We supply rural network operators, who are replacing worn-out switches on 24 kV overhead lines. We need an outdoor pole-mounted vacuum circuit breaker with a built-in isolator, hoisted and worked by small line crews.

1. Volume is 600 a year. Factory cost aim is €4,500 each, without large tooling for the housing.
2. Three phases, 50 Hz, 630 A continuous. It breaks 20 kA and carries a 50 kA peak. It withstands 65 kV for a minute and a 125 kV impulse.
3. The isolator shows an air gap of at least 200 mm in each phase. It must be locked while the breaker is closed.
4. It works from -40 to +40 °C in polluted air. Every outdoor insulator has 31 mm of creepage per kV. The enclosure is IP54.
5. It bolts to our pole bracket with four M12 bolts, 160 mm apart in rows 922 mm apart.
6. Lines arrive on M10 cable lugs and can pull any terminal with 500 N lengthwise and 250 N sideways.
7. Our earth lead has an M12 lug. The earth path carries 20 kA for half a second.
8. The supply is 24 V DC: 70 W at most, or 200 W for a tenth of a second. After closing, it is ready to close again within 8 s.
9. With the supply dead, a lineman can still make it ready, close it and open it with a hook stick, and it still opens on a short circuit.
10. Our separate controller needs 5 A per phase at 750 A line current.
11. It is hoisted in one lift with the isolator fitted, at 180 kg or less.
12. It ships upright on a 1,200 x 1,000 mm pallet, at most 1,050 mm high.

---

**What the line and a fault ask for**

For a 125 kV impulse I keep 220 mm of air from bare live metal to earth, and 300 mm between phases because of birds and ice. Creepage is 31 x 24 = 744 mm.

A 50 kA peak tries to blow closed contacts apart. I press each pair with about 2 kN, an estimate still to be tested. The contacts open 13 mm, and the drive travels 3 mm further to load the contact springs. Those springs take 3 x (1,460 + 1,960)/2 N x 3 mm = 15 J. With the opening springs, and less the help of air pressure on the bellows, closing takes an estimated 32 J.

**Three resin poles on a shallow box**

One air-filled tank is the first candidate. Its live end cups are 80 mm across, so it must be 80 + 2 x 220 = 520 mm deep. The isolator reaches 565 mm in front of the housing, which makes 1,085 mm, too much for the pallet.

So each interrupter is cast in its own epoxy pole with silicone sheds, and the earthed box below holds only the drive and its wiring. The box is 216 mm deep. A silicone cushion round the alumina envelope lets the resin shrink without squeezing it.

The poles stand 380 mm apart, which leaves about 330 mm between the bare knife bolts of neighbouring phases. At 500 mm the box alone would be 1,214 mm long.

**Stored energy, because 70 W cannot close it**

Sixteen millimetres at 0.75 m/s take 21 ms, and 32 J in 21 ms is 1.5 kW. A magnetic actuator with capacitors could deliver that, but a lineman couldn't charge it with a hook stick. Springs serve both.

Two closing springs are stretched 36 mm, from 100 to 1,310 N, and store 51 J. The gear motor turns at 30 rpm. Through gears of 17 and 68 teeth the camshaft makes its 188 degrees in 4.2 s. By hand, each stroke feeds two of 30 ratchet teeth, so eight strokes do it.

A prop holds the charged camshaft. Once released, the cam turns the main shaft, whose three cranks lift the insulating rods. A latch resting on a half-round shaft then holds the breaker closed. The trip coil, an overcurrent release or the hand lever turns that shaft, and the opening springs do the rest. A lockout cam lifts the closing pawl off the prop as the contacts close, so an order that is held closes only once.

**A gap that can be seen, and a lock on it**

Each knife is a pair of copper bars, 5 x 30 mm, at 2.1 A/mm². A single blade in a sprung fork would carry the current too. Two bars gain from a fault: 25 kA in each, 17 mm apart, pull together with up to 7.4 kN/m, which presses them onto jaw and hinge. A stay between them halves the free span.

One shaft swings all three knives through 60 degrees by push rods. An electrical lock would fail with the supply, so a cam on the main shaft pushes a rod into a slotted sector on the isolator shaft. The slots line up only with the knives fully open or fully shut.

**The lines' pull**

The jaws stand on leaning posts with a 30 mm glass-epoxy core. At its foot fitting the core sees at most 559 N x 248 mm = 139 N m, or 52 MPa.

The beam under the posts is twisted by up to 130 N m from each, so 195 N m reach either end. In plain torsion an open 3 mm channel would see about 400 MPa. An angle welded underneath makes a closed cell of 1,900 mm², and the stress falls to 17 MPa.

**Measuring and tripping at the lower terminal**

A current transformer of 150 turns slides over each lower conductor, with nearly 28 mm of resin between the conductor's bore and the earthed winding. Its 5 A pass a self-shorting socket for the controller, then a relay that lives on this current and fires the overcurrent releases. That covers faults from 750 A with the supply dead.

**Processes for 600 a year**

The cost aim rules out a cast housing with its tooling. Box, feet, covers and isolator frame are laser-cut and folded mild steel, mostly 3 mm, welded and powder coated. This asks for open folds: hood and floor are two sheets, as one deep U would not pass the press brake.

Forked cranks and clevises are investment castings in 42CrMo4, because a fork milled from bar wastes most of the bar. They are gated on faces that are machined anyway. Cam, main lever and latch are cast in 16MnCr5 and case-hardened. Jaws and hinge blocks are hot-pressed copper with milled, silvered contact faces. Pins, studs and shafts are turned. Poles, drive rods and transformers are epoxy gelled under pressure, and the sheds are injected silicone. These need moulds, but no machined part could replace them.

Motor, solenoids, relays, switches, sprag clutch, bearings, shock absorbers, detent, lead glands and standard fasteners are bought.

**Order of assembly**

1. Braze the interrupters in vacuum, cushion them, cast the poles, mould the sheds, and fit the drive rods.
2. Weld and coat the box. Slide the finished drive in from the right end, shim its bearings into line and bolt it under the roof bars.
3. Bolt on the poles, pin their links, and set gap and contact travel.
4. Fit the terminal plate and transformers, and wire them.
5. Bolt on the isolator frame, then fit posts, push rods and knives. Clamp each hinge block with its knife shut.
6. Close the covers, fit pointers and levers, and stow the hook lever behind the beam.

**Check against the brief**

1. Cost: not costed; the parts must be priced at 600 a year. Folded sheet serves it.
2. Ratings: to be tested. The line pad, the slimmest bar between joints, runs at 630/192 = 3.3 A/mm².
3. Gap: met, about 235 mm at the nearest place, from the push rod's upper eye to the jaw's foot. Lock: met by calculation, also under force. With the knives open, 500 N on the 330 mm lever puts up to 165 N m / 47 mm = 3.5 kN on the lock rod, 16 mm beyond its guide. A 10 mm bronze rod would see over 500 MPa and bend, and a forced isolator draws an arc above the lineman. So the rod is 12 mm thick in its guide and of 17-4PH stainless steel, which yields at 725 MPa: 56 N m on 170 mm³ is 330 MPa. Hard chrome keeps it from seizing in the stainless guide.
4. Creepage: met. Pole 800, post 760, transformer tail 758 and push rod 754 mm all reach 744. The push rod's sheds are 58 mm across, but for the lowest, and the tail's are mostly 62 and 76 mm. At 56 mm, and at 54 and 66 mm, rod and tail would miss it with 730 and 665 mm, or 30.4 and 27.7 mm per kV, and could flash over when dirty and wet. Climate and IP54: to be tested.
5. Bracket: met, with 14 mm holes 160 mm apart in rows 922 mm apart.
6. M10 lugs: met, with 10.5 and 12 mm holes. Line pull: the post cores and the beam's twist are met by calculation, at 52 of at least 170 MPa (EN 13706) and 17 of 135 MPa. Crimps, side arms, frame bolts and the upper terminals are to be tested. Sideways, 250 N x 83 mm = 21 N m may turn an upper terminal about its one M10 screw, tightened with 17 N m; it needs a stop against turning.
7. Earth: the M12 terminal is met. The 120 mm² bond strap warms by about 80 K; the whole path is to be tested.
8. Supply: met by calculation once the motor runs, with 24 V x 2.2 A = 53 W for the motor, 173 W if the 120 W trip coil acts while it runs, and under 5 s. The motor's starting current is to be tested; above 200 W / 24 V = 8.3 A, or above 70 W / 24 V = 2.9 A for longer than 0.1 s, it needs a limiter.
9. Hook stick: provided for. Moving the knives may need about 430 N at a friction of 0.2, which is heavy and must be tested; greased contacts or a longer lever would ease it. Self-powered tripping starts at 750 A line current; to be tested. Weaker short circuits would not trip it, so the buyer must name the lowest fault current.
10. Controller current: met, 750/5 A.
11. Mass: met at the specified 140 kg. By the volume of its parts it may reach 160 kg, which is still within 180 kg. Two lugs on the beam and two on the roof carry the lift.
12. Pallet: 1,022 x 860 mm fits with the lever stowed. The height of 923 mm is met without the pallet, but a usual one of 144 mm makes it 1,067 mm, a miss. The buyer must say whether the 1,050 mm include it; if so, it must be under 127 mm.

One trade-off remains in service: the drive comes out only with the poles off.

design.py (build123d, millimetres) builds the pieces and their assembly, and ends with product, the parts list, where each made piece names the folder of its shop programs. Its other words: bodies: what moves as one, the first standing still; joins: how the copies of a body hold; joints: a tree, each at 0 in the pose drawn; stops: copies that meet at the end of a range; loops: pins that close a linkage; couples: gears, screws, belts and cables; followers: pushed along until they touch; springs: their two ends; order: each copy with the way it comes from, and how far; show: about six seconds of the product at work; stands: false if it is held, hung or bolted down; mounted: what a wall, door or bench holds; carries: the load of its use; yearly: how many are made in a year; spec: the ratings, loads, sizes and flows of such a product; drives: what moves each axis; tools: tool points with their payload; harnesses: wires and cables with their ends, holds and runs, cut to length; fills: oil, gas, sand, potting or vacuum in a vessel, not drawn. Part 1 of 8:

FILE: design.py
"""Outdoor pole-mounted vacuum circuit breaker with isolator, 24 kV, 630 A, 20 kA.


All shafts lie along x. Their places are (y, z), and angles count from +y towards +z."""
from functools import cache
from itertools import cycle
from math import acos, asin, atan2, copysign, cos, degrees, dist, hypot, pi, radians, sin, sqrt, tan

from build123d import *


# ---------------------------------------------------------------- plane geometry


def polar(r, angle, at=(0, 0)):
    return (at[0] + r * cos(radians(angle)), at[1] + r * sin(radians(angle)))


def beside(at, angle, along, left):
    """The point so far along a direction, and so far to its left."""
    return polar(left, angle + 90, polar(along, angle, at))


def heading(a, b):
    return degrees(atan2(b[1] - a[1], b[0] - a[0])) % 360


def meet(a, ra, b, rb):
    """Where two circles cross, to the left of the line from a to b."""
    d = dist(a, b)
    return polar(ra, heading(a, b) + degrees(acos((ra**2 + d**2 - rb**2) / (2 * ra * d))), a)


# ---------------------------------------------------------------- sizes: general
KV, AMPS, HZ = 24, 630, 50
PITCH = 380
POLES = (-PITCH, 0, PITCH)
SIDES = (-1, 1)
SHEET = 3  # box, isolator frame, levers; also their inside bend radius
RUN = 0.05  # a running fit's clearance, off the shaft
RACE_FIT = 0.01  # h6, where needles run on a shaft
PRESS = 0.03  # of a stud in a reamed hole
END_PLAY = 0.5
CUTTER_R, ROOT_R = 4.5, 1  # in the inside corners of a lever's outline, and at the foot of a cast or hardened hub
EDGE_BREAK = 0.2  # brushed onto the cut edges of pieces too long for the tumbler
CAST_STOCK = 0.8  # on the machined faces of investment castings
FORGE_STOCK, FORGE_DRAFT, FORGE_FILLET, FORGE_EDGE = 1, 3, 3, 1.5  # of the hot-pressed copper pieces
CUT_PLAY = 0.2  # of a turned piece in a laser-cut hole
BRAZE = 0.1  # on the diameter of a brazed seat
COARSE = {3: 0.5, 4: 0.7, 5: 0.8, 6: 1, 8: 1.25, 10: 1.5, 12: 1.75, 24: 3}  # ISO 261 pitches
TAP_DRILL = {3: 2.5, 4: 3.3, 5: 4.2, 6: 5, 8: 6.8, 10: 8.5, 12: 10.2, 24: 21}
FINE, RELIEF, DRILL_POINT = 1.5, 3, 140  # pitch of the fine threads, and the width of their reliefs
CLIPS = {8: (6, 12, 0.7), 10: (7, 14, 0.9), 12: (9, 18.5, 1.1)}  # DIN 6799 by shaft: groove, outside, thickness

# ---------------------------------------------------------------- sizes: box
BOX_L, BOX_W, BOX_H = 974, 216, 287
FOOT_W, FOOT_H, FOOT_L, FOOT_T = 50, 45, 302, 4
FOOT_X, FOOT_Y = 461, -51
FOOT_HOLES = (-90, -10, 70)  # the outer two take the pole bracket's M12 bolts at 160
FOOT_SLOT_Y, EARTH_Y = -172, -180
FOOT_BOLT_Y, CONTACT_WASHER_T = 84, 1.6
ROOF_Z = FOOT_H + BOX_H
FRONT_Y = -BOX_W / 2
INNER_W, INNER_H = BOX_W - 2 * SHEET, BOX_H - 2 * SHEET
BOX_MID_Z = FOOT_H + BOX_H / 2
END_FRAME_X, END_FRAME_T, END_FRAME_RIM = 473, 4, 14
COVER_T, COVER_EDGE = 2, 6.5
FOAM_T, GASKET_T = 3, 2  # closed-cell EPDM, free and squeezed
BLIND_NUT_D, BLIND_NUT_HEAD, BLIND_NUT_L, BLIND_NUT_THREAD = 7, 8.5, 11.5, 7
COVER_X = END_FRAME_X + END_FRAME_T + GASKET_T
COVER_SCREWS = [(i * (INNER_W / 2 - COVER_EDGE), k * (INNER_H / 2 - COVER_EDGE)) for i in (-1, 0, 1) for k in (-1, 0, 1) if i or k]
HATCH, REAR_HATCH, REAR_HATCH_X, HATCH_RIM = (810, 156), (310, 226), 285, 20  # service openings in the floor and behind the mechanism
HATCH_SCREWS, REAR_HATCH_SCREWS = ([(i * (length + HATCH_RIM) / (2 * n), k * (width + HATCH_RIM) / 2) for i in range(-n, n + 1) for k in (-1, 0, 1) if k or abs(i) == n]
                                   for (length, width), n in ((HATCH, 3), (REAR_HATCH, 1)))
LUG_W, LUG_EYE_Z, LUG_T, LUG_Y = 30, 23, 5, 98
GLAND_HEAD, GLAND_THREAD, GLAND_L, GLAND_WASHER_T = 8, 20, 8, 1
GLAND_X = COVER_X + COVER_T + GLAND_WASHER_T

# Earth path for 20 kA: a terminal on the rear wall, and a copper strap from the box's front to the isolator's right cheek; the foot's stud bonds the pole bracket
EARTH_PAD_D, EARTH_PAD_L, EARTH_TERMINAL = 30, 16, (-440, 100)
BOND_STRAP_W, BOND_STRAP_T, BOND_STRAP_X, BOND_STRAP_Y, BOND_STRAP_Z = 30, 4, 410, -152, 235

# Terminal plate and wiring; the terminals' screws face the floor hatch
WALL_Y = INNER_W / 2
PANEL_X, PANEL_Z, PANEL_L, PANEL_W, PANEL_LEG, PANEL_T = -170, 145, 240, 150, 36, 2
WALL_BOSS_D, WALL_BOSS_L, LOCK_WASHER_T, RING_LUG_T = 20, 10, 0.7, 0.8
PANEL_Y, PANEL_SCREWS = WALL_Y - WALL_BOSS_L, [(PANEL_X + k * 105, PANEL_Z - 24) for k in (-1, 0, 1)]
TIE_X, TIE_Y, EDGE_TIE_Y = (-100, -5, 40, 72, 104), (-46, 72), 5
RAIL_Y, RAIL_L, RAIL_H, RAIL_SLOT_PITCH = 12, 225, 7.5, 25  # hat rail 35 x 7.5 to EN 60715
RAIL_SCREWS = [(s * 4 * RAIL_SLOT_PITCH, RAIL_Y) for s in SIDES]
RAIL_ROW = [("End stop", 9.5), ("Overcurrent relay", 52.5), *[("CT terminal", 6.2)] * 6, *[("Earth terminal", 6.2)] * 2, *[("Control terminal", 5.2)] * 11,
            ("Anti-pumping relay", 6.2), ("Operation counter", 30), ("End stop", 9.5)]
SOCKET, SOCKET_THREAD, BREATHER, BREATHER_THREAD, BOND = (-10, 85), 25, (-370, 80), 12, (-290, 75)  # x, z on the rear wall
CT_SOCKET = (-205, 76)
LACING_W, LACING_T, LACING_L, LACING_FOOT, LACING_OUT = 10, 1, 200, 20, 7
LACING_BARS, TIE_PITCH = [*((k * 250, 206, -1) for k in (-1, 0, 1)), (-10, 170, 1)], 85  # x, z, and the front or the rear wall
DUCT_D, DUCT_X = 12, (230, 345)

# ---------------------------------------------------------------- sizes: pole (heights from its base)
POLE_Z = ROOF_Z + GASKET_T
POLE_H, SKIN = 554, 3
POLE_BASE_R, POLE_BASE_H = 91, 36
POLE_SKIRT_R, POLE_BORE_R = 87, 56  # skirt and inserts stand on the roof, and let the gasket be squeezed by a third
POLE_LOWER_R, POLE_WAIST_R, POLE_SHOULDER_H = 70, 68, 333
POLE_NECK_R, POLE_TOP_R, POLE_DOME_R = 58, 55, 25
POLE_LOWER_SHEDS = [(52 + 22.5 * k, 93 if k % 2 else 100) for k in range(9)] + [(286, 88)]
POLE_UPPER_SHEDS = [(345 + 21.4 * k, 87 if k % 2 else 95) for k in range(9)]
POLE_BOLTS = [polar(72.5, 90 * k) for k in range(4)]
INSERT_D, INSERT_L, INSERT_THREAD, INSERT_WAIST = 18, 32, 23, (12, 18)
ROD_GUIDE_D, ROD_GUIDE_T, ROD_GUIDE_SCREWS = 111.4, 10, [(0, s * 42) for s in SIDES]
POLE_RIB_W, POLE_RIB_Y, POLE_RIB_DROP, CORE_DRAFT, CORE_TIP_R = 46, -22, 3, 1, 35
POLE_BOSS_R = 35
TERMINAL_Z, TERMINAL_W, TERMINAL_T, TERMINAL_RISE = 892, 30, 8, 18
PAD_HOLE, PAD_PITCH = 12, 40  # the trade's line pad, for two M10 bolts
POLE_CAP_W, POLE_CAP_H, POLE_CAP_TOP, CAP_DRAFT = 36, 20, 28, 3

# Interrupter and drive rod, heights from the floor with the contacts open
GAP, WIPE = 13, 3
ENVELOPE_Z, ENVELOPE_L, ENVELOPE_R, ENVELOPE_WALL = 690, 160, 42, 6
CUSHION, CUSHION_END, CUSHION_EDGE = 2, 3, 8
CUP_R, CUP_H, CUP_T, CUP_HOLE = 40, 12, 1.5, 32
CONTACT_Z, CONTACT_D, CONTACT_T, CONTACT_DISH = 785, 52, 6, 1
CONTACT_SLOT_W, CONTACT_SLOT_R, SPIGOT_D, SPIGOT_L = 3, 13, 16, 2
FIXED_STEM_D, STEM_D, STEM_HEAD_D, STEM_FLATS, STEM_FLAT_L, STEM_Z, STEM_THREAD = 28, 25, 31, 22, 57, 647, 22
STEM_INSERTS, STEM_INSERT_SINK = {10: 14, 12: 16}, 0.5  # their seats, by thread
GUIDE_L, GUIDE_FLANGE, GUIDE_WALL, GETTER_T = 22, (64, 40), 2.5, 0.5
GUIDE_STUDS, GUIDE_WASHER_T = [(s * 27, 0) for s in SIDES], 0.8
BELLOWS_Z, BELLOWS_L, BELLOWS_BORE, BELLOWS_D = ENVELOPE_Z - CUP_H + CUP_T, 65, 34, 47
BELLOWS_SHIELD_R, BELLOWS_SHIELD_L = 27, 16
SHIELD_Z, SHIELD_L, SHIELD_R, SHIELD_T, SHIELD_HOLE = 740, 80, 33, 1, 54
LINK_W, LINK_T, LINK_BOLT_Y, LINK_PAD, LINK_THREAD, LINK_EYE, LINK_BELLY = 44, 8, -37, 10, 17, 31, 58
LINK_LEAVES, LEAF_GAP, FOIL = 10, 0.05, 0.1  # each leaf is a ribbon of eight foils
CONDUCTOR_Z, CONDUCTOR_D, CONDUCTOR_Y, CONDUCTOR_FLAT, CONDUCTOR_THREAD = 620, 20, -28, 6, 14
CONDUCTOR_HEAD_D, CONDUCTOR_HEAD_L, CONDUCTOR_PAD_L, CONDUCTOR_SOCKET, CONDUCTOR_SEAT_D, CONDUCTOR_SEAT_L = 34, 38, 20, 15, 18, 17
STEM_CLAMP_R, STEM_CLAMP_L, STEM_CLAMP_T, STEM_WASHER_T, HOLD_HOLES = 17, 80, 10, 3, [(s * 34, 0) for s in SIDES]
STEM_POCKET, STEM_POCKET_DEPTH = (STEM_FLATS + 0.1, STEM_D + 1, 6), 3  # width, length and corners' radius
CLAMP_TAIL, TAIL_BOLTS = (12, 30), [(s * 13, 21) for s in SIDES]  # from y to y the foil link's upper pad lies under the clamp's tail
# Both stems' joints are tightened to 9 kN, M12 with 20 N m and M10 with 17: under 40 MPa on the annealed copper, and the conical washers keep their travel.
STEM_WASHER_H, TERMINAL_WASHER_H = 3.7, 2.9
STEM_CLAMP_Z = STEM_Z + STEM_POCKET_DEPTH - STEM_CLAMP_T
STUD_Z = STEM_CLAMP_Z - STEM_WASHER_H
ROD_Z, ROD_L = 364, 224
CUP_GLAND_D, CUP_GLAND_L, CUP_GLAND_HEAD, PLUNGER_HEAD, PLUNGER_D = 42, 12, 5, 8, 16
SPANNER_HOLE, SPANNER_HOLES = 5, [(s * 15, 0) for s in SIDES]
CONTACT_SPRING_Z = ROD_Z + CUP_GLAND_L + PLUNGER_HEAD
CONTACT_SPRING = dict(wire=7, outer=38, active_coils=4.5, free_length=68, fitted_length=60)  # 1,460 N, and 1,960 on the latch
CLEVIS_L, CLEVIS_W, CLEVIS_THROAT, CLEVIS_SHANK_D, CLEVIS_SHOULDER = 40, 20, 14, 22, (16, 26)

# ---------------------------------------------------------------- sizes: current transformer
CT_Y, CT_R, CT_L = -147, 82, 116
CT_STEPS, CT_STEP_L = (72, 64, 55), 6
CT_ALL = CT_L + len(CT_STEPS) * CT_STEP_L
CT_CORE_R, CT_CORE_BUILD, CT_CORE_W, CT_WINDING = 42, 18, 40, 4
CT_SEAL_D, CT_SEAL_SEAT = 22, (26.2, 1.5)  # an O-ring at each end keeps the rain out of the bore
CT_TURNS, CT_AMPS, CT_WIRE = 150, 5, 1.8  # 750/5 A
TAIL_Y, TAIL_Z, TAIL_R = CT_Y - CT_L / 2, 328, 19
TAIL_SHEDS = [(20 + 13.5 * k, r) for k, r in enumerate((29, 38, 31, 38, 31, 38, 31, 38, 31, 38, 38, 39, 45, 51))]
LEAD_D, LEAD_WALL, LEAD_Z, LEAD_BEND_R, UNION_Z = 10, 1, 228, 22, 268
LEAD_LEGS = (UNION_Z - 1 - LEAD_Z, FRONT_Y - 4 - TAIL_Y)
CT_NUT_D, CT_NUT_T, CT_NUT_FLATS = 44, 8, 41
HINGE_BLOCK_Y, HINGE_BLOCK_L, HINGE_BLOCK_W, HINGE_SLIT, HINGE_SLIT_TOP, CLAMP_BOLT_DROP = CT_Y - CT_ALL - CT_NUT_T, 20, 26, 1.5, 7, 16
HINGE_BLOCK_LOW, HINGE_BLOCK_TOP, HINGE_BLOCK_BEVEL = -26, 15, (6, 8)  # from the conductor's axis; the bevel clears the knife's heel
TONGUE_HALF, TONGUE_EAR, TONGUE_R = 14, 21, 13  # about the knife's hinge; the ear stands out behind the bars

# ---------------------------------------------------------------- sizes: isolator
LEAN = 29  # of the beam, the posts and the knives
FRAME_X, STRAP_W = 480, 48  # inner face of the cheeks
FRAME_LOW_Z, FRAME_TOP_Z = 124, 300
BEAM_EDGE, BEAM_W, BEAM_LIP, KNEE_R = (-493, 166), 84, 36, 30
KNEE = (BEAM_EDGE[0] + (FRAME_TOP_Z - BEAM_EDGE[1]) / tan(radians(LEAN)), FRAME_TOP_Z)
STRAP_X, FRAME_BOLT_Z = FRAME_X - STRAP_W / 2, (150, 268)
FRAME_FLANGE_T = 10
WALL_BAR_W, WALL_BAR_T = 2 * (END_FRAME_X - STRAP_X), 10
STIFFENER_UP, STIFFENER_DEPTH, POST_SLEEVE_D = 57, 33, 32
POST_SLEEVE_L, POST_HOLE = STIFFENER_DEPTH - 2 * SHEET, 13.5


def slope(up, out):
    """A place so far up the beam's slope, and so far out from it."""
    return beside(BEAM_EDGE, LEAN, up, out)


STRAP_BUTT = slope(BEAM_W - 2 * SHEET, 0)
POST_UP, POST_L, POST_R, POST_CORE_D = 32, 297, 25, 30
POST_SHEDS = [(15 + 22.3 * k, 42 if k % 2 else 50) for k in range(13)]
FITTING_R, FITTING_L, FITTING_FLOOR, FOOT_THREAD = 19, 52, 27, 17.5
HEAD_R, HEAD_T, HEAD_THREAD = 27, 21, 15
PAD_W, PAD_T, PAD_REACH, PAD_EDGE, PAD_SCREWS = 32, 6, 70, 12, [(0, s * 19) for s in SIDES]
JAW_FOOT_W, JAW_FOOT_L, JAW_FOOT_T, JAW_W, JAW_LEAD = 24, 60, 4, 18, 3.5  # under the knife's cap
JAW_NECK_H, JAW_SEAT_Y = 10, JAW_W / 2 + 0.5  # where the milled contact faces and the washers' seats begin
KNIFE_OUT, KNIFE_H, KNIFE_T, KNIFE_GAP, KNIFE_PIVOT_D = 332, 30, 5, 12, 12
KNIFE_LEAD, KNIFE_LEAD_L = 3, 42  # with the jaw's bevel the knife finds its way from 6 to either side
KNIFE_W = KNIFE_GAP + 2 * KNIFE_T
KNIFE_HINGE_UP, KNIFE_ROD_UP, KNIFE_BOLT_UP, KNIFE_TIP_UP = 380, 270, 50, 4
KNIFE_HINGE, KNIFE_PIN, KNIFE_BOLT = (slope(up, KNIFE_OUT) for up in (KNIFE_HINGE_UP, KNIFE_ROD_UP, KNIFE_BOLT_UP))
KNIFE_BOLT_X, KNIFE_PIN_X, KNIFE_TIP_X = (up - KNIFE_HINGE_UP for up in (KNIFE_BOLT_UP, KNIFE_ROD_UP, KNIFE_TIP_UP))  # along a bar, from its hinge
KNIFE_STAY_X, KNIFE_STAY_D, KNIFE_STAY_PIN, KNIFE_SPACER_L = (KNIFE_PIN_X + KNIFE_BOLT_X) / 2, 14, 5, KNIFE_GAP - 0.8
KNIFE_BOLT_D, KNIFE_BOLT_HOLE, KNIFE_BOLT_L, KNIFE_BOLT_THREAD = 8, 8.1, 30, 11  # shoulder screw ISO 7379
KNIFE_HOLES, KNIFE_ENDS = {0: KNIFE_BOLT_HOLE, KNIFE_PIN_X: 8, KNIFE_STAY_X: KNIFE_STAY_PIN, KNIFE_BOLT_X: KNIFE_BOLT_HOLE}, {KNIFE_TIP_X: 3, KNIFE_H / 2: 10}  # diameters, and the corners' radii
KNIFE_RIBS, RIB_W, RIB_H = [(KNIFE_BOLT_X + 24, KNIFE_PIN_X - 18), (KNIFE_PIN_X + 18, -18)], 6, 2
DISC_SPRING_D, DISC_SPRINGS = 16, 5  # in series on each side
DISC_SPRING_H = (KNIFE_BOLT_L - KNIFE_W) / (2 * DISC_SPRINGS)  # the bolt's shoulder sets them: 2.5 pressed in all, 300 N
ISO_SHAFT, ISO_SHAFT_D, ISO_CRANK_R, ISO_CRANK_AT, ISO_SWING = (-249, 246), 25, 102, 213, 65
ISO_PIN = polar(ISO_CRANK_R, ISO_CRANK_AT, ISO_SHAFT)
PUSH_ROD_L, PUSH_ROD_AT = dist(ISO_PIN, KNIFE_PIN), heading(ISO_PIN, KNIFE_PIN)
PUSH_ROD_R, PUSH_CORE_D = 12, 14
PUSH_SHEDS = [(68 + 17.6 * k, 29 if k else 28) for k in range(15)]  # the lowest lets the hook lever pass to its stowed place
EYE_R, EYE_NECK, EYE_FLOOR, EYE_L, EYE_FLATS, EYE_FLAT_END = 10, 44, 46, 72, KNIFE_GAP - 0.4, 17
ISO_HUB_D, ISO_HUB_L, ISO_BUSH_D, CHEEK_HOLE = 32, 30, 32, 38
FLANGE_HUB_X, FLANGE_HUB_L, FLANGE_PIN = 487, 38, 12
FLANGE_X, FLANGE_D, FLANGE_T, FLANGE_CIRCLE = FLANGE_HUB_X + FLANGE_HUB_L, 72, 6, 54
FLANGE_BOLTS = [polar(FLANGE_CIRCLE / 2, 45 + 90 * k) for k in range(4)]
# Fitted, the hook lever stands off at x = 657, 270 from live metal and clear of the controls; it swings from 20 degrees above level to 45 below.
HOOK_LEVER_R, HOOK_LEVER_T, HOOK_LEVER_AT, LEVER_TUBE_D, LEVER_TUBE_WALL, LEVER_TUBE_L, LEVER_VENT_D = 330, 4, 20, 32, 3, 120, 16
STOW_AT = (82, -382, 201)
BEAM_LUG_EYE, BEAM_LUG_END, BEAM_LUG_H = (-383, 184), -356, 34

# ---------------------------------------------------------------- sizes: controls on the right end
HAND, CHARGE, POSITION, FLAG = (-20, 276), (62, 118), (72, 166), (8, 124)
SPINDLE_D, SPINDLE_HUB, SPINDLE_FLAT, POINTER_THREAD = 12, 20, 4, 11
LEVER_X, LEVER_HUB_L = 516, 10
HAND_LEVER_R, HAND_CLOSE, HAND_OPEN = 100, -12, 12
CHARGE_LEVER_R, CHARGE_LEVER_AT, CHARGE_SWING = 130, 30, 50
POINTER_X, POSITION_POINTER_AT, FLAG_POINTER_AT = 491, 153, 205

# ---------------------------------------------------------------- sizes: mechanism
PLATE_T, PLATE_HALF, PLATE_LOW_Z, PLATE_FLANGE, HANGER_HALF, HANGER_LOW_Z = 5, 89, 64, 34, 80, 90
LEFT_X, RIGHT_X = 255, 398  # inner faces of the side plates
HANGER_X = [x + 26 for x in POLES[:2]]
ROOF_BAR_W, ROOF_BAR_L, ROOF_BAR_T, ROOF_SCREW_X, ROOF_SCREW_Y = 25, 180, 12, 22, 40
SHIM_L, SHIM_T, SHIM_SIDES = 110, 3, (-1, 1, 1, -1)  # the side from which each is pushed in
PLATE_TOP_Z = ROOF_Z - SHEET - ROOF_BAR_T - SHIM_T
ROOF_BARS = [x + ROOF_SCREW_X for x in (*HANGER_X, RIGHT_X)] + [LEFT_X - ROOF_SCREW_X]
BUSH_FLANGE, SPACER_THREAD, SPACER_SPIGOT_D, SPACER_SPIGOT_L, WASHER_T = 1, 16, 9, 4.5, 1.6

MAIN, MAIN_D, MAIN_HUB = (0, 182), 25, 35
CAM_LET_DOWN, LATCHED, CAM_LIFT, MAIN_SWING = 47.6, 48, 49, 50  # at the cam's end, on the latch, on the cam's top, and at the stop
MAIN_BEARING_D, MAIN_BEARING_L, MAIN_BOSS_D, CAM_BEARING_D, CAM_BEARING_L, CAM_BOSS_D, BEARING_FIT = 42, 20, 50, 26, 12, 34, 0.03
MAIN_BEARINGS = [x + 18 for x in POLES] + [LEFT_X - MAIN_BEARING_L]
CAM_BEARING_X = RIGHT_X + PLATE_T - CAM_BEARING_L
# The camshaft's left bearing is a backstop: it holds the shaft where the closing stroke's swing ends, so that it never falls back on the holding pawl.
BACKSTOP_X, BACKSTOP_D, BACKSTOP_L, BACKSTOP_RACE, BACKSTOP_BOSS_D = LEFT_X - PLATE_T, 47, 14, 29, 60
BACKSTOP_KEY, CLUTCH_KEY = (6, 4, 7.5), (8, 5, 11.9)  # DIN 6885 sheet 3: width, height, and the floor of the seat from the axis
CRANK_R, CRANK_AT, CRANK_PIN_X, CRANK_THROAT, POLE_LINK_L, POLE_LINK_T, FORK_W = 25, 28, -21, 8, 72, 12, 24
FORK_GAP = POLE_LINK_T + 2 * END_PLAY  # as cast
CRANK_PIN = polar(CRANK_R, CRANK_AT, MAIN)
CLEVIS_PIN = (0, CRANK_PIN[1] + sqrt(POLE_LINK_L**2 - CRANK_PIN[0] ** 2))

CAM, CAM_D, CAM_HUB = (-36, 122), 20, 32
CHARGED, CAM_RISE, CAM_TOP, CAM_FALL, CAM_DROP = 188, 195, 298, 312, 340  # turned clockwise from rest
CAM_X, CAM_T, CAM_HUB_L, HUB_L = 294, 12, 12, 14
FLYWHEEL_X, FLYWHEEL_D, FLYWHEEL_T = 322, 98, 30
FOLLOWER_ARM, FOLLOWER_AT, FOLLOWER_D, FOLLOWER_W = 42, 257, 30, 15
FOLLOWER = polar(FOLLOWER_ARM, FOLLOWER_AT, MAIN)
MAIN_LEVER_X, MAIN_LEVER_PIN, MAIN_LEVER_W, MAIN_LEVER_GAP = CAM_X + CAM_T / 2, 24, 32, 16
MODULE, BACKLASH, PINION_TEETH, WHEEL_TEETH, WHEEL_X, WHEEL_T = 1.5, 0.12, 17, 68, 265, 14
CLUTCH_BORE, CLUTCH_D, CLUTCH_L, CLUTCH_FIT, PINION_HUB_L = 30, 62, 16, 0.02, 8
CLUTCH_KEY_L = 17.5  # shut in between backstop and cam
CLUTCH_X, CLUTCH_SLOT_W, CLUTCH_PIN_L, LOST_MOTION = WHEEL_X, 6.2, 28, 4  # 18 degrees
MOTOR_AT = -22
MOTOR = polar(MODULE * (PINION_TEETH + WHEEL_TEETH) / 2, MOTOR_AT, CAM)
MOTOR_HOLES, MOTOR_THREAD = [polar(22, 90 * k) for k in range(-1, 3)], 10
MOTOR_SCREWS = MOTOR_HOLES[:-1]  # the three that the gear wheel doesn't cover; the motor comes out with its pinion
GEARBOX_D, GEARBOX_L, MOTOR_PILOT_D, MOTOR_PILOT_L, MOTOR_D, MOTOR_L, MOTOR_TAB_R = 56, 61.5, 32, 4, 52, 92, 17
MOTOR_SHAFT_D, MOTOR_SHAFT_L = 12, 32
KEY_W, KEY_L, KEY_Z, KEY_FLOOR, KEYWAY_W, KEYWAY_TOP = 4, 20, 19, 3.5, 4.05, 7.8  # DIN 6885 A 4 x 4 x 20, D10 in the hub

# Closing, opening and latch springs are of SiCr wire to EN 10270-2; their hooks are bent to 980 MPa at most, half of its strength.
CLOSING_SPRING = dict(wire=6.5, outer=37, active_coils=19, free_length=177, fitted_length=180)  # 100 to 1,310 N; 51 J in the pair
OPENING_SPRING = dict(wire=4, outer=33, active_coils=20, free_length=133, fitted_length=156)  # 125 to 360 N; the pair holds the breaker open with 16 N m, against 10 of the air
RETURN_SPRING = dict(wire=0.8, outer=8, active_coils=18, free_length=30, fitted_length=43)  # 8 N
LONG_RETURN_SPRING = dict(wire=1.1, outer=9.5, active_coils=20, free_length=37, fitted_length=55)  # 23 N
LATCH_SPRING = dict(wire=1.6, outer=10, active_coils=16, free_length=41, fitted_length=52)  # 77 to 41 N; it throws the latch in within 9 ms
INTERLOCK_SPRING = dict(wire=1, outer=13, active_coils=8, free_length=50, fitted_length=36)
NECK_D, HOOK_PIN_D, HOOK_NECK_D, HOOK_OUT, SPRING_POST_D, SPACER_NECK_D = 10, 4, 2.8, 5, 5, 6  # what the springs' hooks lie round
HOOK_NECK_W, LATCH_HOOK_D, LATCH_HOOK_NECK_D, LATCH_HOOK_OUT = 1.4, 5, 3.8, 6
SHEAVE_D, SHEAVE_ROOT, SHEAVE_BORE, SHEAVE_W, ANCHOR_THREAD = 22, 18, 14, 12, 16  # the anchors have the sheaves' groove
CLOSING_SLACK, OPENING_SLACK, TENSION_SPARE = 16, 28, 0.5  # an anchor goes so far down its slot to take the spring's hook; the slot's top keeps the spring from being overdrawn
TENSION_POST_D, TENSION_POST_L, TENSION_SCREW_L = 16, 14, 40
CLOSING_SPAN, OPENING_SPAN = (spring["fitted_length"] - spring["wire"] - (neck + SHEAVE_ROOT) / 2 for spring, neck in ((CLOSING_SPRING, SHEAVE_ROOT), (OPENING_SPRING, NECK_D)))
RETURN_SPAN, LONG_RETURN_SPAN = (spring["fitted_length"] - spring["wire"] - (HOOK_NECK_D + SPRING_POST_D) / 2 for spring in (RETURN_SPRING, LONG_RETURN_SPRING))
LATCH_SPAN = LATCH_SPRING["fitted_length"] - LATCH_SPRING["wire"] - (LATCH_HOOK_NECK_D + SPACER_NECK_D) / 2
SPRING_CRANK_R, SPRING_CRANK_T, SPRING_AT, SPRING_REACH = 18, 13, 100, 33
SPRING_PIN = polar(SPRING_CRANK_R, SPRING_AT, CAM)
ANCHOR = polar(CLOSING_SPAN, SPRING_AT, SPRING_PIN)
TENSION_POSTS = {slack: polar(-slack - (SHEAVE_D + TENSION_POST_D) / 2 - 2, SPRING_AT, ANCHOR) for slack in (CLOSING_SLACK, OPENING_SLACK)}
TENSION_SCREW = polar(-SHEAVE_D / 2 - TENSION_SCREW_L, SPRING_AT, ANCHOR)
CLOSING_SPRING_X = (LEFT_X - PLATE_T - SPRING_REACH, RIGHT_X + PLATE_T + SPRING_REACH)
SPRING_CRANK_X = (LEFT_X - PLATE_T - END_PLAY, RIGHT_X + PLATE_T + END_PLAY)

OPENING_X, OPENING_T, OPENING_ARM = MAIN_BEARINGS[1] + MAIN_BEARING_L + END_PLAY, 8, 70
OPENING_SPRING_X = HANGER_X[1] + PLATE_T + SPRING_REACH
OPENING_SETS = (0, -PITCH)  # a lever, a spring, a buffer and two stops beside each hanger
OPENING_PIN = meet(MAIN, OPENING_ARM, ANCHOR, OPENING_SPAN)
OPENING_AT = heading(MAIN, OPENING_PIN)
BUFFER_ARM, BUFFER_AT, BUFFER_NOSE, BUFFER_STROKE = 58, -25, 8, 11.5
BUFFER_WAY = BUFFER_AT + 90 + degrees(asin(BUFFER_STROKE / 2 / BUFFER_ARM))  # along the chord of the nose's path, which stays within 0.3 of the buffer's axis
BUFFER_TIP = polar(-BUFFER_NOSE, BUFFER_WAY, polar(BUFFER_ARM, BUFFER_AT, MAIN))
BUFFER_X, BUFFER_BLOCK_L, BUFFER_BLOCK_W, BUFFER_BLOCK_H, BUFFER_PLUNGER_L = OPENING_X + OPENING_T / 2, 44, 25, 20, 32.5
BUFFER_BLOCK, BUFFER_FRONT = (polar(-down, BUFFER_WAY, BUFFER_TIP) for down in (45, BUFFER_PLUNGER_L - BUFFER_STROKE))
BUFFER_REACH = BUFFER_X - HANGER_X[1] - PLATE_T
BUFFER_HOLES = [(s * 15, 0) for s in SIDES]
BUFFER_SCREWS = [beside(BUFFER_BLOCK, BUFFER_WAY - 90, *hole) for hole in BUFFER_HOLES]
MAIN_STOPS = [beside(MAIN, BUFFER_AT, 40, -BUFFER_NOSE - 6), beside(MAIN, BUFFER_AT + MAIN_SWING, 40, BUFFER_NOSE + 6.2)]

RATCHET_X, RATCHET_T, RATCHET_TEETH, RATCHET_R, RATCHET_ROOT = 368, 14, 30, 46, 41
HOLD_TOOTH, DRIVE_TOOTH = 78, 306  # where the tooth faces stand that the pawls take
SHROUD_T, SHROUDED = 4, range(3, 6)  # counted from the holding pawl: the teeth that come to the driving pawl when the springs are charged
DRIVE_PAWL_X, HOLD_PAWL_X, PAWL_T, PAWL_NOSE_R = RATCHET_X + 1, RATCHET_X + SHROUD_T + 1, 8, 1.7
HOLD_TIP = polar(RATCHET_R - 2, HOLD_TOOTH + 3, CAM)  # the centre of its nose
DRIVE_TIP = polar(RATCHET_R - 1.3, DRIVE_TOOTH + 5, CAM)  # it rests 2 degrees further back, to be sure to drop in; a stroke feeds two teeth
HOLD_PIVOT = polar(40, 152, HOLD_TIP)
CHARGE_ARM_X, CHARGE_ARM_R, CHARGE_ARM_W, CHARGE_ARM_AT, CHARGE_HEEL, CHARGE_ARM_PIN = 387, 26, 16, 292, 18, -4
DRIVE_PIVOT = polar(CHARGE_ARM_R, CHARGE_ARM_AT, CHARGE)
FEELER_X, FEELER_R, FEELER_AT, FEELER_SWING, NOSE_R = RATCHET_X + RATCHET_T + 1, 24, 235, 38, 4
FEELER_T, FEELER_HEEL_T, FEELER_PIN, PAWL_HOOK = 7, 4, 9, (28, 3)

ROLLER_D, ROLLER_W, STOP_ROLLER_R = 16, 8, 32
PROP_X, PROP_W, PROP_HEEL = 358, 12, 26
DOG_PLAY = 6  # degrees of the hand shaft, in which the interlock rod goes into the sector before the prop is touched
PROP_SWING = HAND_CLOSE + DOG_PLAY
STOP_AT = heading(CAM, HAND) + degrees(acos(STOP_ROLLER_R / dist(CAM, HAND)))  # the stop roller, charged
PROP_AT, PROP_L = STOP_AT + 90, dist(HAND, polar(STOP_ROLLER_R, STOP_AT, CAM)) - ROLLER_D / 2
STOP_ROLLER = polar(STOP_ROLLER_R, STOP_AT + CHARGED, CAM)
STOP_D, STOP_SEAT_D = 10, 8
PROP_STOPS = [beside(HAND, PROP_AT + swing, 66, s * (PROP_W + STOP_D) / 2) for s, swing in ((1, 0), (-1, PROP_SWING - 3))]

# The hand shaft draws the prop aside by a pawl, which the main shaft lifts off the prop's pin as the breaker closes.
# So a closed breaker takes no closing order, and an order that is held closes once: the pawl drops in again only when the lever is let go.
DOG_R, DOG_D, DOG_L = 36, 4, 20
CLOSING_PAWL_L, CLOSING_PAWL_T, CLOSING_PAWL_R, CLOSING_PAWL_LIFT = 26, 5, 8, 22
CLOSING_PAWL_AT = PROP_AT + DOG_PLAY + 90
CLOSING_PIVOT = beside(HAND, CLOSING_PAWL_AT, -CLOSING_PAWL_L, -DOG_R)
CLOSING_PAWL_HOOK = polar(dist(HAND, PROP_STOPS[0]) - RETURN_SPAN, heading(HAND, PROP_STOPS[0]) - CLOSING_PAWL_AT, (CLOSING_PAWL_L, DOG_R))
LOCKOUT_X, LOCKOUT_T, LOCKOUT_HUB_L, LOCKOUT_ARM, LOCKOUT_NOSE_R, LOCKOUT_AT = 345.5, 4, 13, 61, 6, 54

LATCH, LATCH_X, LATCH_W, LATCH_ARM, LATCH_TAIL = (52, 216), MAIN_LEVER_X + 12, 18, 53, 60
SECTOR_R, LATCH_DROP, LATCH_HEEL, LATCH_THROAT, LATCH_THROAT_AT, LATCH_ROLLER_W = 46, 11, 24, 14.5, 45, 10
LATCH_HEEL_AT, LATCH_KNEE, LATCH_HUB_R = -20, (29, -6), 13
LATCH_AXLE_D, LATCH_COLLAR_D, LATCH_NECK_D, LATCH_NECK_L = 16, 20, 14, 35  # the neck passes the trip coil
LATCH_COLLAR_L, LATCH_TUBE_L = LATCH_X - LATCH_W / 2 - END_PLAY - LEFT_X, RIGHT_X - LATCH_X - LATCH_W / 2 - END_PLAY
LATCH_RIDING = meet(MAIN, SECTOR_R + ROLLER_D / 2, LATCH, LATCH_ARM)
LATCH_HOLDING = meet(MAIN, SECTOR_R + ROLLER_D / 2 - LATCH_DROP, LATCH, LATCH_ARM)
LATCH_AT = heading(LATCH, LATCH_RIDING)
LATCH_SWING = heading(LATCH, LATCH_HOLDING) - LATCH_AT
TRIP_AT, TRIP_SWING = 86, 21  # cocked, its paddle rests on the trip coil's plunger; the latch is let go at 8
LATCH_RELIEF, LATCH_OVERRUN = 0.5, 0.8  # of the tail under the half shaft's flat, and in degrees past its edge
TRIP = polar(LATCH_TAIL + 0.02, TRIP_AT, LATCH)
LATCH_FLANK, LATCH_PAD = TRIP_AT + degrees(asin(SPINDLE_D / 2 / LATCH_TAIL)) + LATCH_OVERRUN - LATCH_SWING - LATCH_AT, 40  # the tail's ground flank, and where it starts
PADDLE_T, PADDLE_HUB_L, PADDLE_PIN, PADDLE_REACH, HEEL_R = 6, 19, 6, 30, 16
TRIP_PADDLE_AT, CLOSE_PADDLE_AT = 171, 180 - HAND_CLOSE
COIL_PADDLE_X, FINGER_X = LEFT_X + BUSH_FLANGE + END_PLAY, PROP_X - END_PLAY - PADDLE_HUB_L
CLOSING_PAWL_X = PROP_X - END_PLAY - PADDLE_T - CLOSING_PAWL_T - 0.2
FINGER_TIP = beside(TRIP, TRIP_PADDLE_AT, 25, 2 * NOSE_R + 0.4)  # with the hand lever pulled to open
SOLENOID_STROKE, SOLENOID_AXIS, COIL_R, CLOSING_STROKE, CLOSING_AXIS, CLOSING_COIL_R = 11, 17, 13.5, 14, 18.5, 15
SOLENOID = dict(length=50, width=36, height=31, core=12, tail=68, stroke=SOLENOID_STROKE, axis=SOLENOID_AXIS, coil=COIL_R)
CLOSING_SOLENOID = dict(length=64, width=38, height=34, core=15, tail=78, stroke=CLOSING_STROKE, axis=CLOSING_AXIS, coil=CLOSING_COIL_R)
SOLENOID_TIPS = [(HAND[0] - PADDLE_REACH, HAND[1] - NOSE_R - CLOSING_STROKE),
                 polar(SOLENOID_STROKE + 0.4, -90, beside(TRIP, TRIP_PADDLE_AT, PADDLE_REACH, NOSE_R))]
SOLENOID_HOLES = (13, 41)  # below the pin's tip
SOLENOID_SCREWS = [(y, z - down) for y, z in SOLENOID_TIPS for down in SOLENOID_HOLES]
RELEASES, TRIP_FLAT, TRIP_BAR_T, TRIP_BAR_REACH = (140, 178, 216), 4, 2, 40  # the x of each phase's overcurrent release, under one bar on the half shaft
TRIP_BAR_X, TRIP_BAR_SCREWS = (RELEASES[0] - 8, RELEASES[-1] + 8), (RELEASES[1] - 30, RELEASES[1] + 30)
RELEASE_TIP = polar(1, -90, beside(TRIP, TRIP_AT + 90 + TRIP_SWING, TRIP_BAR_REACH, TRIP_FLAT + TRIP_BAR_T))  # just under the cocked bar
RELEASE_Y, RELEASE_SCREWS = RELEASE_TIP[0] - SOLENOID_AXIS, [(x, RELEASE_TIP[1] - down) for x in RELEASES for down in SOLENOID_HOLES]
RELEASE_BRACKET_Z = (209, 262)
SWITCH_CAM_X, SWITCH_CAM_D, SWITCH_CAM_L, SWITCH_CAM_FLAT, SWITCH_CAM_PIN = RIGHT_X + PLATE_T + 2.5, 24, 16, 9, 8
CUT_OFF_AT, CUT_OFF_T, CUT_OFF_HINGE, CUT_OFF_SWING, CUT_OFF_ROLLER_R = 60, 10.3, (-11.5, 8.2), 7, 2.4  # a microswitch of size V3
CUT_OFF_HOLES, CUT_OFF_ROLLER = [(s * 11.1, -s * 5.15) for s in SIDES], beside(CUT_OFF_HINGE, CUT_OFF_SWING, 25, 3.6)
CUT_OFF_TABS = {"COM": ((-9, -8), -90), "NC": ((14, 4.5), 0), "NO": ((14, -1.5), 0)}
CUT_OFF = beside(FLAG, CUT_OFF_AT, -CUT_OFF_ROLLER[0], -CUT_OFF_ROLLER[1] - CUT_OFF_ROLLER_R - SWITCH_CAM_FLAT)
CUT_OFF_SCREWS = [beside(CUT_OFF, CUT_OFF_AT, *hole) for hole in CUT_OFF_HOLES]
AUX_DECKS, AUX_DECK_H, AUX_TERMINAL_Y = [18.5 + 13 * k for k in range(4)], 38, 7
AUX_HOLES = [(0, s * 24) for s in SIDES]
AUX_SCREWS = [beside(POSITION, 0, *hole) for hole in AUX_HOLES]

INTERLOCK_X, INTERLOCK_Z, INTERLOCK_D, INTERLOCK_STROKE = 464, 200, 10, 16
INTERLOCK_ROD_D, INTERLOCK_SLOT_W, INTERLOCK_TIP_D, INTERLOCK_TIP_L = 12, 15, 7, 4  # in its guide the rod is thicker, so that a forced isolator doesn't bend it
INTERLOCK_BALL_Y, INTERLOCK_SECTOR_R, INTERLOCK_CAM_T, ISO_STOP_R = -32, 70, 8, 34
ISO_STOP, ISO_STOP_D, ISO_STOP_L, ISO_STOP_THREAD = polar(ISO_STOP_R, -ISO_SWING / 2, ISO_SHAFT), 12, 42, 23
STOP_PLATE_T, STEADY_T, STEADY_Y, STEADY_Z = 10, 6, ISO_SHAFT[0] + INTERLOCK_SECTOR_R + 2, (164, 254)
STEADY_TENON_Z, STEADY_PLAY = (218, 234), 1.5  # the guide is free sideways, and held in height
FRICTION_PAD_D, FRICTION_SPRINGS, FRICTION_SPRING_H = 25, 3, 1.1  # in series, each pressed from 1.6 to 840 N: 14 N m, against 8 of the open knives' weight
DETENT_AT, DETENT_R, DETENT_SINK, DETENT_FLANK = -121, 60, 4, 40  # a sprung ball holds the knives at each end with 12 N m more
DETENT_D, DETENT_L, DETENT_BALL, DETENT_LUG_R, DETENT_LUG_W, DETENT_LUG_T = 24, 48, 15, 68, 40, 15
INTERLOCK_END_Y = ISO_SHAFT[0] + 58
INTERLOCK_SEAT_Y = FRONT_Y + 10
COLLAR_Y, COLLAR_D, COLLAR_L, COLLAR_SOCKET = INTERLOCK_SEAT_Y + INTERLOCK_SPRING["fitted_length"], 17, 13, 10  # of the rod's tappet
INTERLOCK_ARM_X, INTERLOCK_NOSE_R = INTERLOCK_X + INTERLOCK_D / 2 + 1, 6
INTERLOCK_NOSE, INTERLOCK_ARM_HUB_X = (COLLAR_Y + COLLAR_L + INTERLOCK_NOSE_R, INTERLOCK_Z - 2), INTERLOCK_ARM_X + SHEET - PADDLE_HUB_L
INTERLOCK_ARM_AT = heading(HAND, INTERLOCK_NOSE)
INTERLOCK_RISE, INTERLOCK_HUB_L, INTERLOCK_GUIDE_D, INTERLOCK_GUIDE_L, INTERLOCK_SEAL = 44, 12, 20, 78, 73
SEAL_GROOVE = (3.3, 2.7)  # for a cord of 2: over the shaft's diameter, and wide
POSITION_ARM, POSITION_ARM_AT, POSITION_HUB_L = 24, 63, 10
POSITION_PINS = [polar(POSITION_ARM, POSITION_ARM_AT, at) for at in (MAIN, POSITION)]
POSITION_LINK_X = INTERLOCK_X + INTERLOCK_CAM_T / 2 + 0.2

# Return springs, by the body that each pulls: the lever's face and its side, the hook pin there, and the way to the post
HOOK_PINS = {name: (face + side * HOOK_OUT, side, at, way) for name, face, side, at, way in [
    ("closing pawl", CLOSING_PAWL_X, -1, beside(CLOSING_PIVOT, CLOSING_PAWL_AT, *CLOSING_PAWL_HOOK), heading(HAND, PROP_STOPS[0])),
    ("hand", COIL_PADDLE_X + PADDLE_HUB_L - PADDLE_T, -1, polar(-HEEL_R, CLOSE_PADDLE_AT, HAND), 275),
    ("trip", FINGER_X + PADDLE_HUB_L, 1, polar(HEEL_R, TRIP_PADDLE_AT, TRIP), TRIP_PADDLE_AT + 90),
    ("prop", PROP_X + ROLLER_W, 1, polar(PROP_HEEL, PROP_AT - 90, HAND), PROP_AT),
    ("holding pawl", HOLD_PAWL_X + PAWL_T, 1, polar(HEEL_R, heading(HOLD_TIP, HOLD_PIVOT), HOLD_PIVOT), heading(HOLD_TIP, HOLD_PIVOT) - 60),
    ("driving pawl", DRIVE_PAWL_X, -1, beside(DRIVE_PIVOT, heading(DRIVE_PIVOT, DRIVE_TIP), *PAWL_HOOK), heading(DRIVE_PIVOT, DRIVE_TIP) - 90),
    ("charge", CHARGE_ARM_X, -1, polar(-CHARGE_HEEL, CHARGE_ARM_AT, CHARGE), 162),
    ("flag", FEELER_X + FEELER_HEEL_T, 1, polar(HEEL_R, 0, FLAG), -90)]}
LATCH_HOOK = polar(LATCH_HEEL, LATCH_HEEL_AT, LATCH)
RETURNS = {**HOOK_PINS, "latch": (LATCH_X + LATCH_W / 2 + LATCH_HOOK_OUT, 1, LATCH_HOOK, 88)}
HEAVY_RETURNS = ("prop", "charge", "flag", "trip")  # these turn a shaft in its O-ring or must be quick, and have the long spring
LIGHT_RETURNS = ("hand", "holding pawl", "driving pawl", "closing pawl")
SPANS = {"latch": LATCH_SPAN, **dict.fromkeys(HEAVY_RETURNS, LONG_RETURN_SPAN), **dict.fromkeys(LIGHT_RETURNS, RETURN_SPAN)}
POSTS = {name: polar(SPANS[name], way, at) for name, (x, side, at, way) in RETURNS.items()}
SPACERS = [(-79, 74), (79, 74), (-79, 262), POSTS["latch"]]
CHARGE_STOPS = [beside(CHARGE, CHARGE_ARM_AT - swing, 17, s * (CHARGE_ARM_W + STOP_D) / 2) for s, swing in ((1, 0), (-1, CHARGE_SWING))]
STOP_ARM_R, STOP_ARM_W, STOP_ARM_T, STOP_ARM_AT, STOP_ARM_HUB_L = 20, 16, 8, 235, 10
STOP_ARM_X = RIGHT_X + PLATE_T + BUSH_FLANGE + END_PLAY + STOP_ARM_T
HAND_STOPS = [beside(HAND, STOP_ARM_AT + swing, STOP_ARM_R, s * (STOP_ARM_W + STOP_D) / 2) for s, swing in zip(SIDES, (HAND_CLOSE, HAND_OPEN))]
SHORT_POSTS, LONG_POSTS = ("holding pawl", "flag", "hand"), ("prop", "trip", "driving pawl", "charge")  # all on the right plate but the hand shaft's

# Cross pins of each shaft: x and direction
MAIN_PINS = [*((x + CRANK_PIN_X, CRANK_AT + 90) for x in POLES), (OPENING_X + OPENING_T + HUB_L / 2, 90),
             (MAIN_LEVER_X + MAIN_LEVER_PIN, FOLLOWER_AT + 180), (INTERLOCK_X - INTERLOCK_CAM_T / 2 - INTERLOCK_HUB_L / 2, 0), (OPENING_X + OPENING_T + HUB_L / 2 - PITCH, 90),
             (LOCKOUT_X - LOCKOUT_HUB_L / 2, LOCKOUT_AT + 90)]

CAM_PINS = [(SPRING_CRANK_X[0] - SPRING_CRANK_T / 2, SPRING_AT + 90), (CAM_X - CAM_HUB_L / 2, 90),
            (RATCHET_X - HUB_L / 2, 90), (SPRING_CRANK_X[1] + SPRING_CRANK_T / 2, SPRING_AT + 90), (FLYWHEEL_X - HUB_L / 2, 90)]
CLUTCH_PIN = (CLUTCH_X + CLUTCH_L / 2, 90)
HAND_PINS = [(COIL_PADDLE_X + PADDLE_PIN, CLOSE_PADDLE_AT + 90), (FINGER_X + PADDLE_PIN, 90), (LEVER_X - LEVER_HUB_L / 2, 90),
             (STOP_ARM_X + STOP_ARM_HUB_L / 2, STOP_ARM_AT + 90), (INTERLOCK_ARM_HUB_X + PADDLE_PIN, INTERLOCK_ARM_AT + 90)]
TRIP_PINS = [(COIL_PADDLE_X + PADDLE_PIN, TRIP_PADDLE_AT + 90), (FINGER_X + PADDLE_PIN, TRIP_PADDLE_AT + 90)]
CHARGE_PINS = [(CHARGE_ARM_X + CHARGE_ARM_PIN, CHARGE_ARM_AT + 90), (LEVER_X - LEVER_HUB_L / 2, 90)]
FLAG_PINS = [(FEELER_X + FEELER_PIN, 90), (SWITCH_CAM_X + SWITCH_CAM_PIN, CUT_OFF_AT)]
POSITION_SHAFT_PINS = [(INTERLOCK_X - INTERLOCK_CAM_T / 2 - POSITION_HUB_L / 2, POSITION_ARM_AT + 90)]
SECTOR_X = INTERLOCK_X - KNIFE_T / 2
FRICTION_PAD_T = FRAME_X - STOP_PLATE_T - SECTOR_X - KNIFE_T
ISO_HUBS = [*POLES, SECTOR_X + KNIFE_T - ISO_HUB_L / 2]
ISO_PINS = [*((x, ISO_CRANK_AT + 90) for x in ISO_HUBS), (FLANGE_HUB_X + FLANGE_PIN, 90)]
LEFT_CLIP_X, RIGHT_CLIP_X, INNER_CLIP_X = LEFT_X - PLATE_T - 2.3, RIGHT_X + PLATE_T + 1.2, RIGHT_X - 2.3
PROP_CLIP_X = PROP_X + ROLLER_W + 0.2

# ---------------------------------------------------------------- sketches and features
CUT = Mode.SUBTRACT
FAR = 600
FLIP = Rot(180, 0, 0)
FORWARD = Rot(90, 0, 0)  # a piece's z points to the front, its y up


def outline(corners):
    """A face through corners (x, y) or (x, y, radius)."""
    edges, ends = [], []
    for before, here, after in zip([corners[-1], *corners], corners, [*corners[1:], corners[0]]):
        p = Vector(here[:2])
        if len(here) < 3:
            ends.append((p, p))
            continue
        a, b = (Vector(before[:2]) - p).normalized(), (Vector(after[:2]) - p).normalized()
        half = acos(a.dot(b)) / 2
        ends.append((p + a * (here[2] / tan(half)), p + b * (here[2] / tan(half))))
        edges.append(Edge.make_three_point_arc(ends[-1][0], p + (a + b).normalized() * (here[2] / sin(half) - here[2]), ends[-1][1]))
    edges += [Edge.make_line(a[1], b[0]) for a, b in zip(ends, [*ends[1:], ends[0]]) if (a[1] - b[0]).length > 1e-6]
    return Face(Wire(edges))


def oblong(x0, y0, x1, y1, r=0):
    return outline([(x, y, r) if r else (x, y) for x, y in ((x0, y0), (x1, y0), (x1, y1), (x0, y1))])


def centred(w, h, r=0):
    return oblong(-w / 2, -h / 2, w / 2, h / 2, r)


def disc(d, at=(0, 0)):
    return Pos(*at) * Face(Wire.make_circle(d / 2))


def strip(points, t, *radii):
    """The section of bent sheet: points along one face, the thickness to their left, and the radius inside all bends or inside each."""
    ways = [heading(a, b) for a, b in zip(points, points[1:])]
    near, far = [points[0]], [polar(t, ways[0] + 90, points[0])]
    for p, a, b, r in zip(points[1:], ways, ways[1:], cycle(radii)):
        bend = (b - a + 180) % 360 - 180
        near.append((*p, r + t if bend > 0 else r))
        far.append((*polar(t / cos(radians(bend / 2)), a + bend / 2 + 90, p), r if bend > 0 else r + t))
    return outline([*near, points[-1], polar(t, ways[-1] + 90, points[-1]), *far[::-1]])


def arm(to, r_root, r_end=None, start=(0, 0)):
    """Two circles and their common tangents."""
    r_end, way = r_end or r_root, heading(start, to)
    flank = degrees(acos((r_root - r_end) / dist(start, to)))
    root, end = [polar(r_root, way + a, start) for a in (flank, 180, -flank)], [polar(r_end, way + a, to) for a in (-flank, 0, flank)]
    return Face(Wire([Edge.make_three_point_arc(*root), Edge.make_line(root[2], end[0]), Edge.make_three_point_arc(*end), Edge.make_line(end[2], root[0])]))


def fan(r, first, last, *back):
    """An arc about the origin, closed through the points given, or through the origin."""
    rim = [polar(r, a) for a in (first, (first + last) / 2, last)]
    rest = [rim[2], *(back or [(0, 0)]), rim[0]]
    return Face(Wire([Edge.make_three_point_arc(*rim), *(Edge.make_line(a, b) for a, b in zip(rest, rest[1:]))]))


def layer(sketch, z0, z1, mode=Mode.ADD, plane=Plane.XY):
    """Extrudes a sketch between two heights over a plane."""
    extrude(plane.offset(z0) * sketch, amount=z1 - z0, dir=plane.z_dir, mode=mode)


def boss(d, z0, z1, at=(0, 0), mode=Mode.ADD, plane=Plane.XY):
    layer(disc(d, at), z0, z1, mode, plane)


def holes(d, places=((0, 0),), z0=-FAR, z1=FAR, plane=Plane.XY):
    for at in places:
        boss(d, z0, z1, at, CUT, plane)


def cross_hole(d, z, angle=90):
    holes(d, plane=Plane((0, 0, z), z_dir=(*polar(1, angle), 0)))


def turn(profile, mode=Mode.ADD, place=Location()):
    """Revolves corners (r, z) or (r, z, radius) about z."""
    revolve(place * (Plane.XZ * outline(profile)), Axis.Z.located(place), mode=mode)


def ring(bore, outside, z0, z1, mode=Mode.ADD):
    turn([(bore / 2, z0), (outside / 2, z0), (outside / 2, z1), (bore / 2, z1)], mode)


def bar(d, z0, z1, edge=0.5):
    """A round bar, chamfered at both ends."""
    turn([(0, z0), (d / 2 - edge, z0), (d / 2, z0 + edge), (d / 2, z1 - edge), (d / 2 - edge, z1), (0, z1)])


def bored(d, z0, z1, edge=0.5):
    """A through bore with a lead-in at both ends."""
    turn([(0, z0), (d / 2 + edge, z0), (d / 2, z0 + edge), (d / 2, z1 - edge), (d / 2 + edge, z1), (0, z1)], CUT)


def drilled(d, depth, place=Location()):
    """A blind hole from z = 0 upwards, with the drill's point."""
    turn([(0, 0), (d / 2, 0), (d / 2, depth), (0, depth + d / 2 / tan(radians(DRILL_POINT / 2)))], CUT, place)


def tapped(d, depth, place=Location()):
    """A blind thread from z = 0 upwards; its core hole goes three pitches deeper."""
    drilled(TAP_DRILL[d], depth + 3 * COARSE[d], place)
    boss(d, 0, depth, mode=CUT, plane=Plane(place))


def blended(r, *sketches):
    """Sketches joined into one, with the cutter's radius in its inside corners."""
    with BuildSketch(mode=Mode.PRIVATE) as whole:
        for sketch in sketches:
            add(sketch)
        face = whole.face()
        hollow = lambda v: sum(face.is_inside(polar(0.1, a, (v.X, v.Y))) for a in range(1, 360, 5)) > 37
        corners = [v for v in face.vertices() if hollow(v)]
        if corners:
            fillet(corners, r)
    return whole.face()
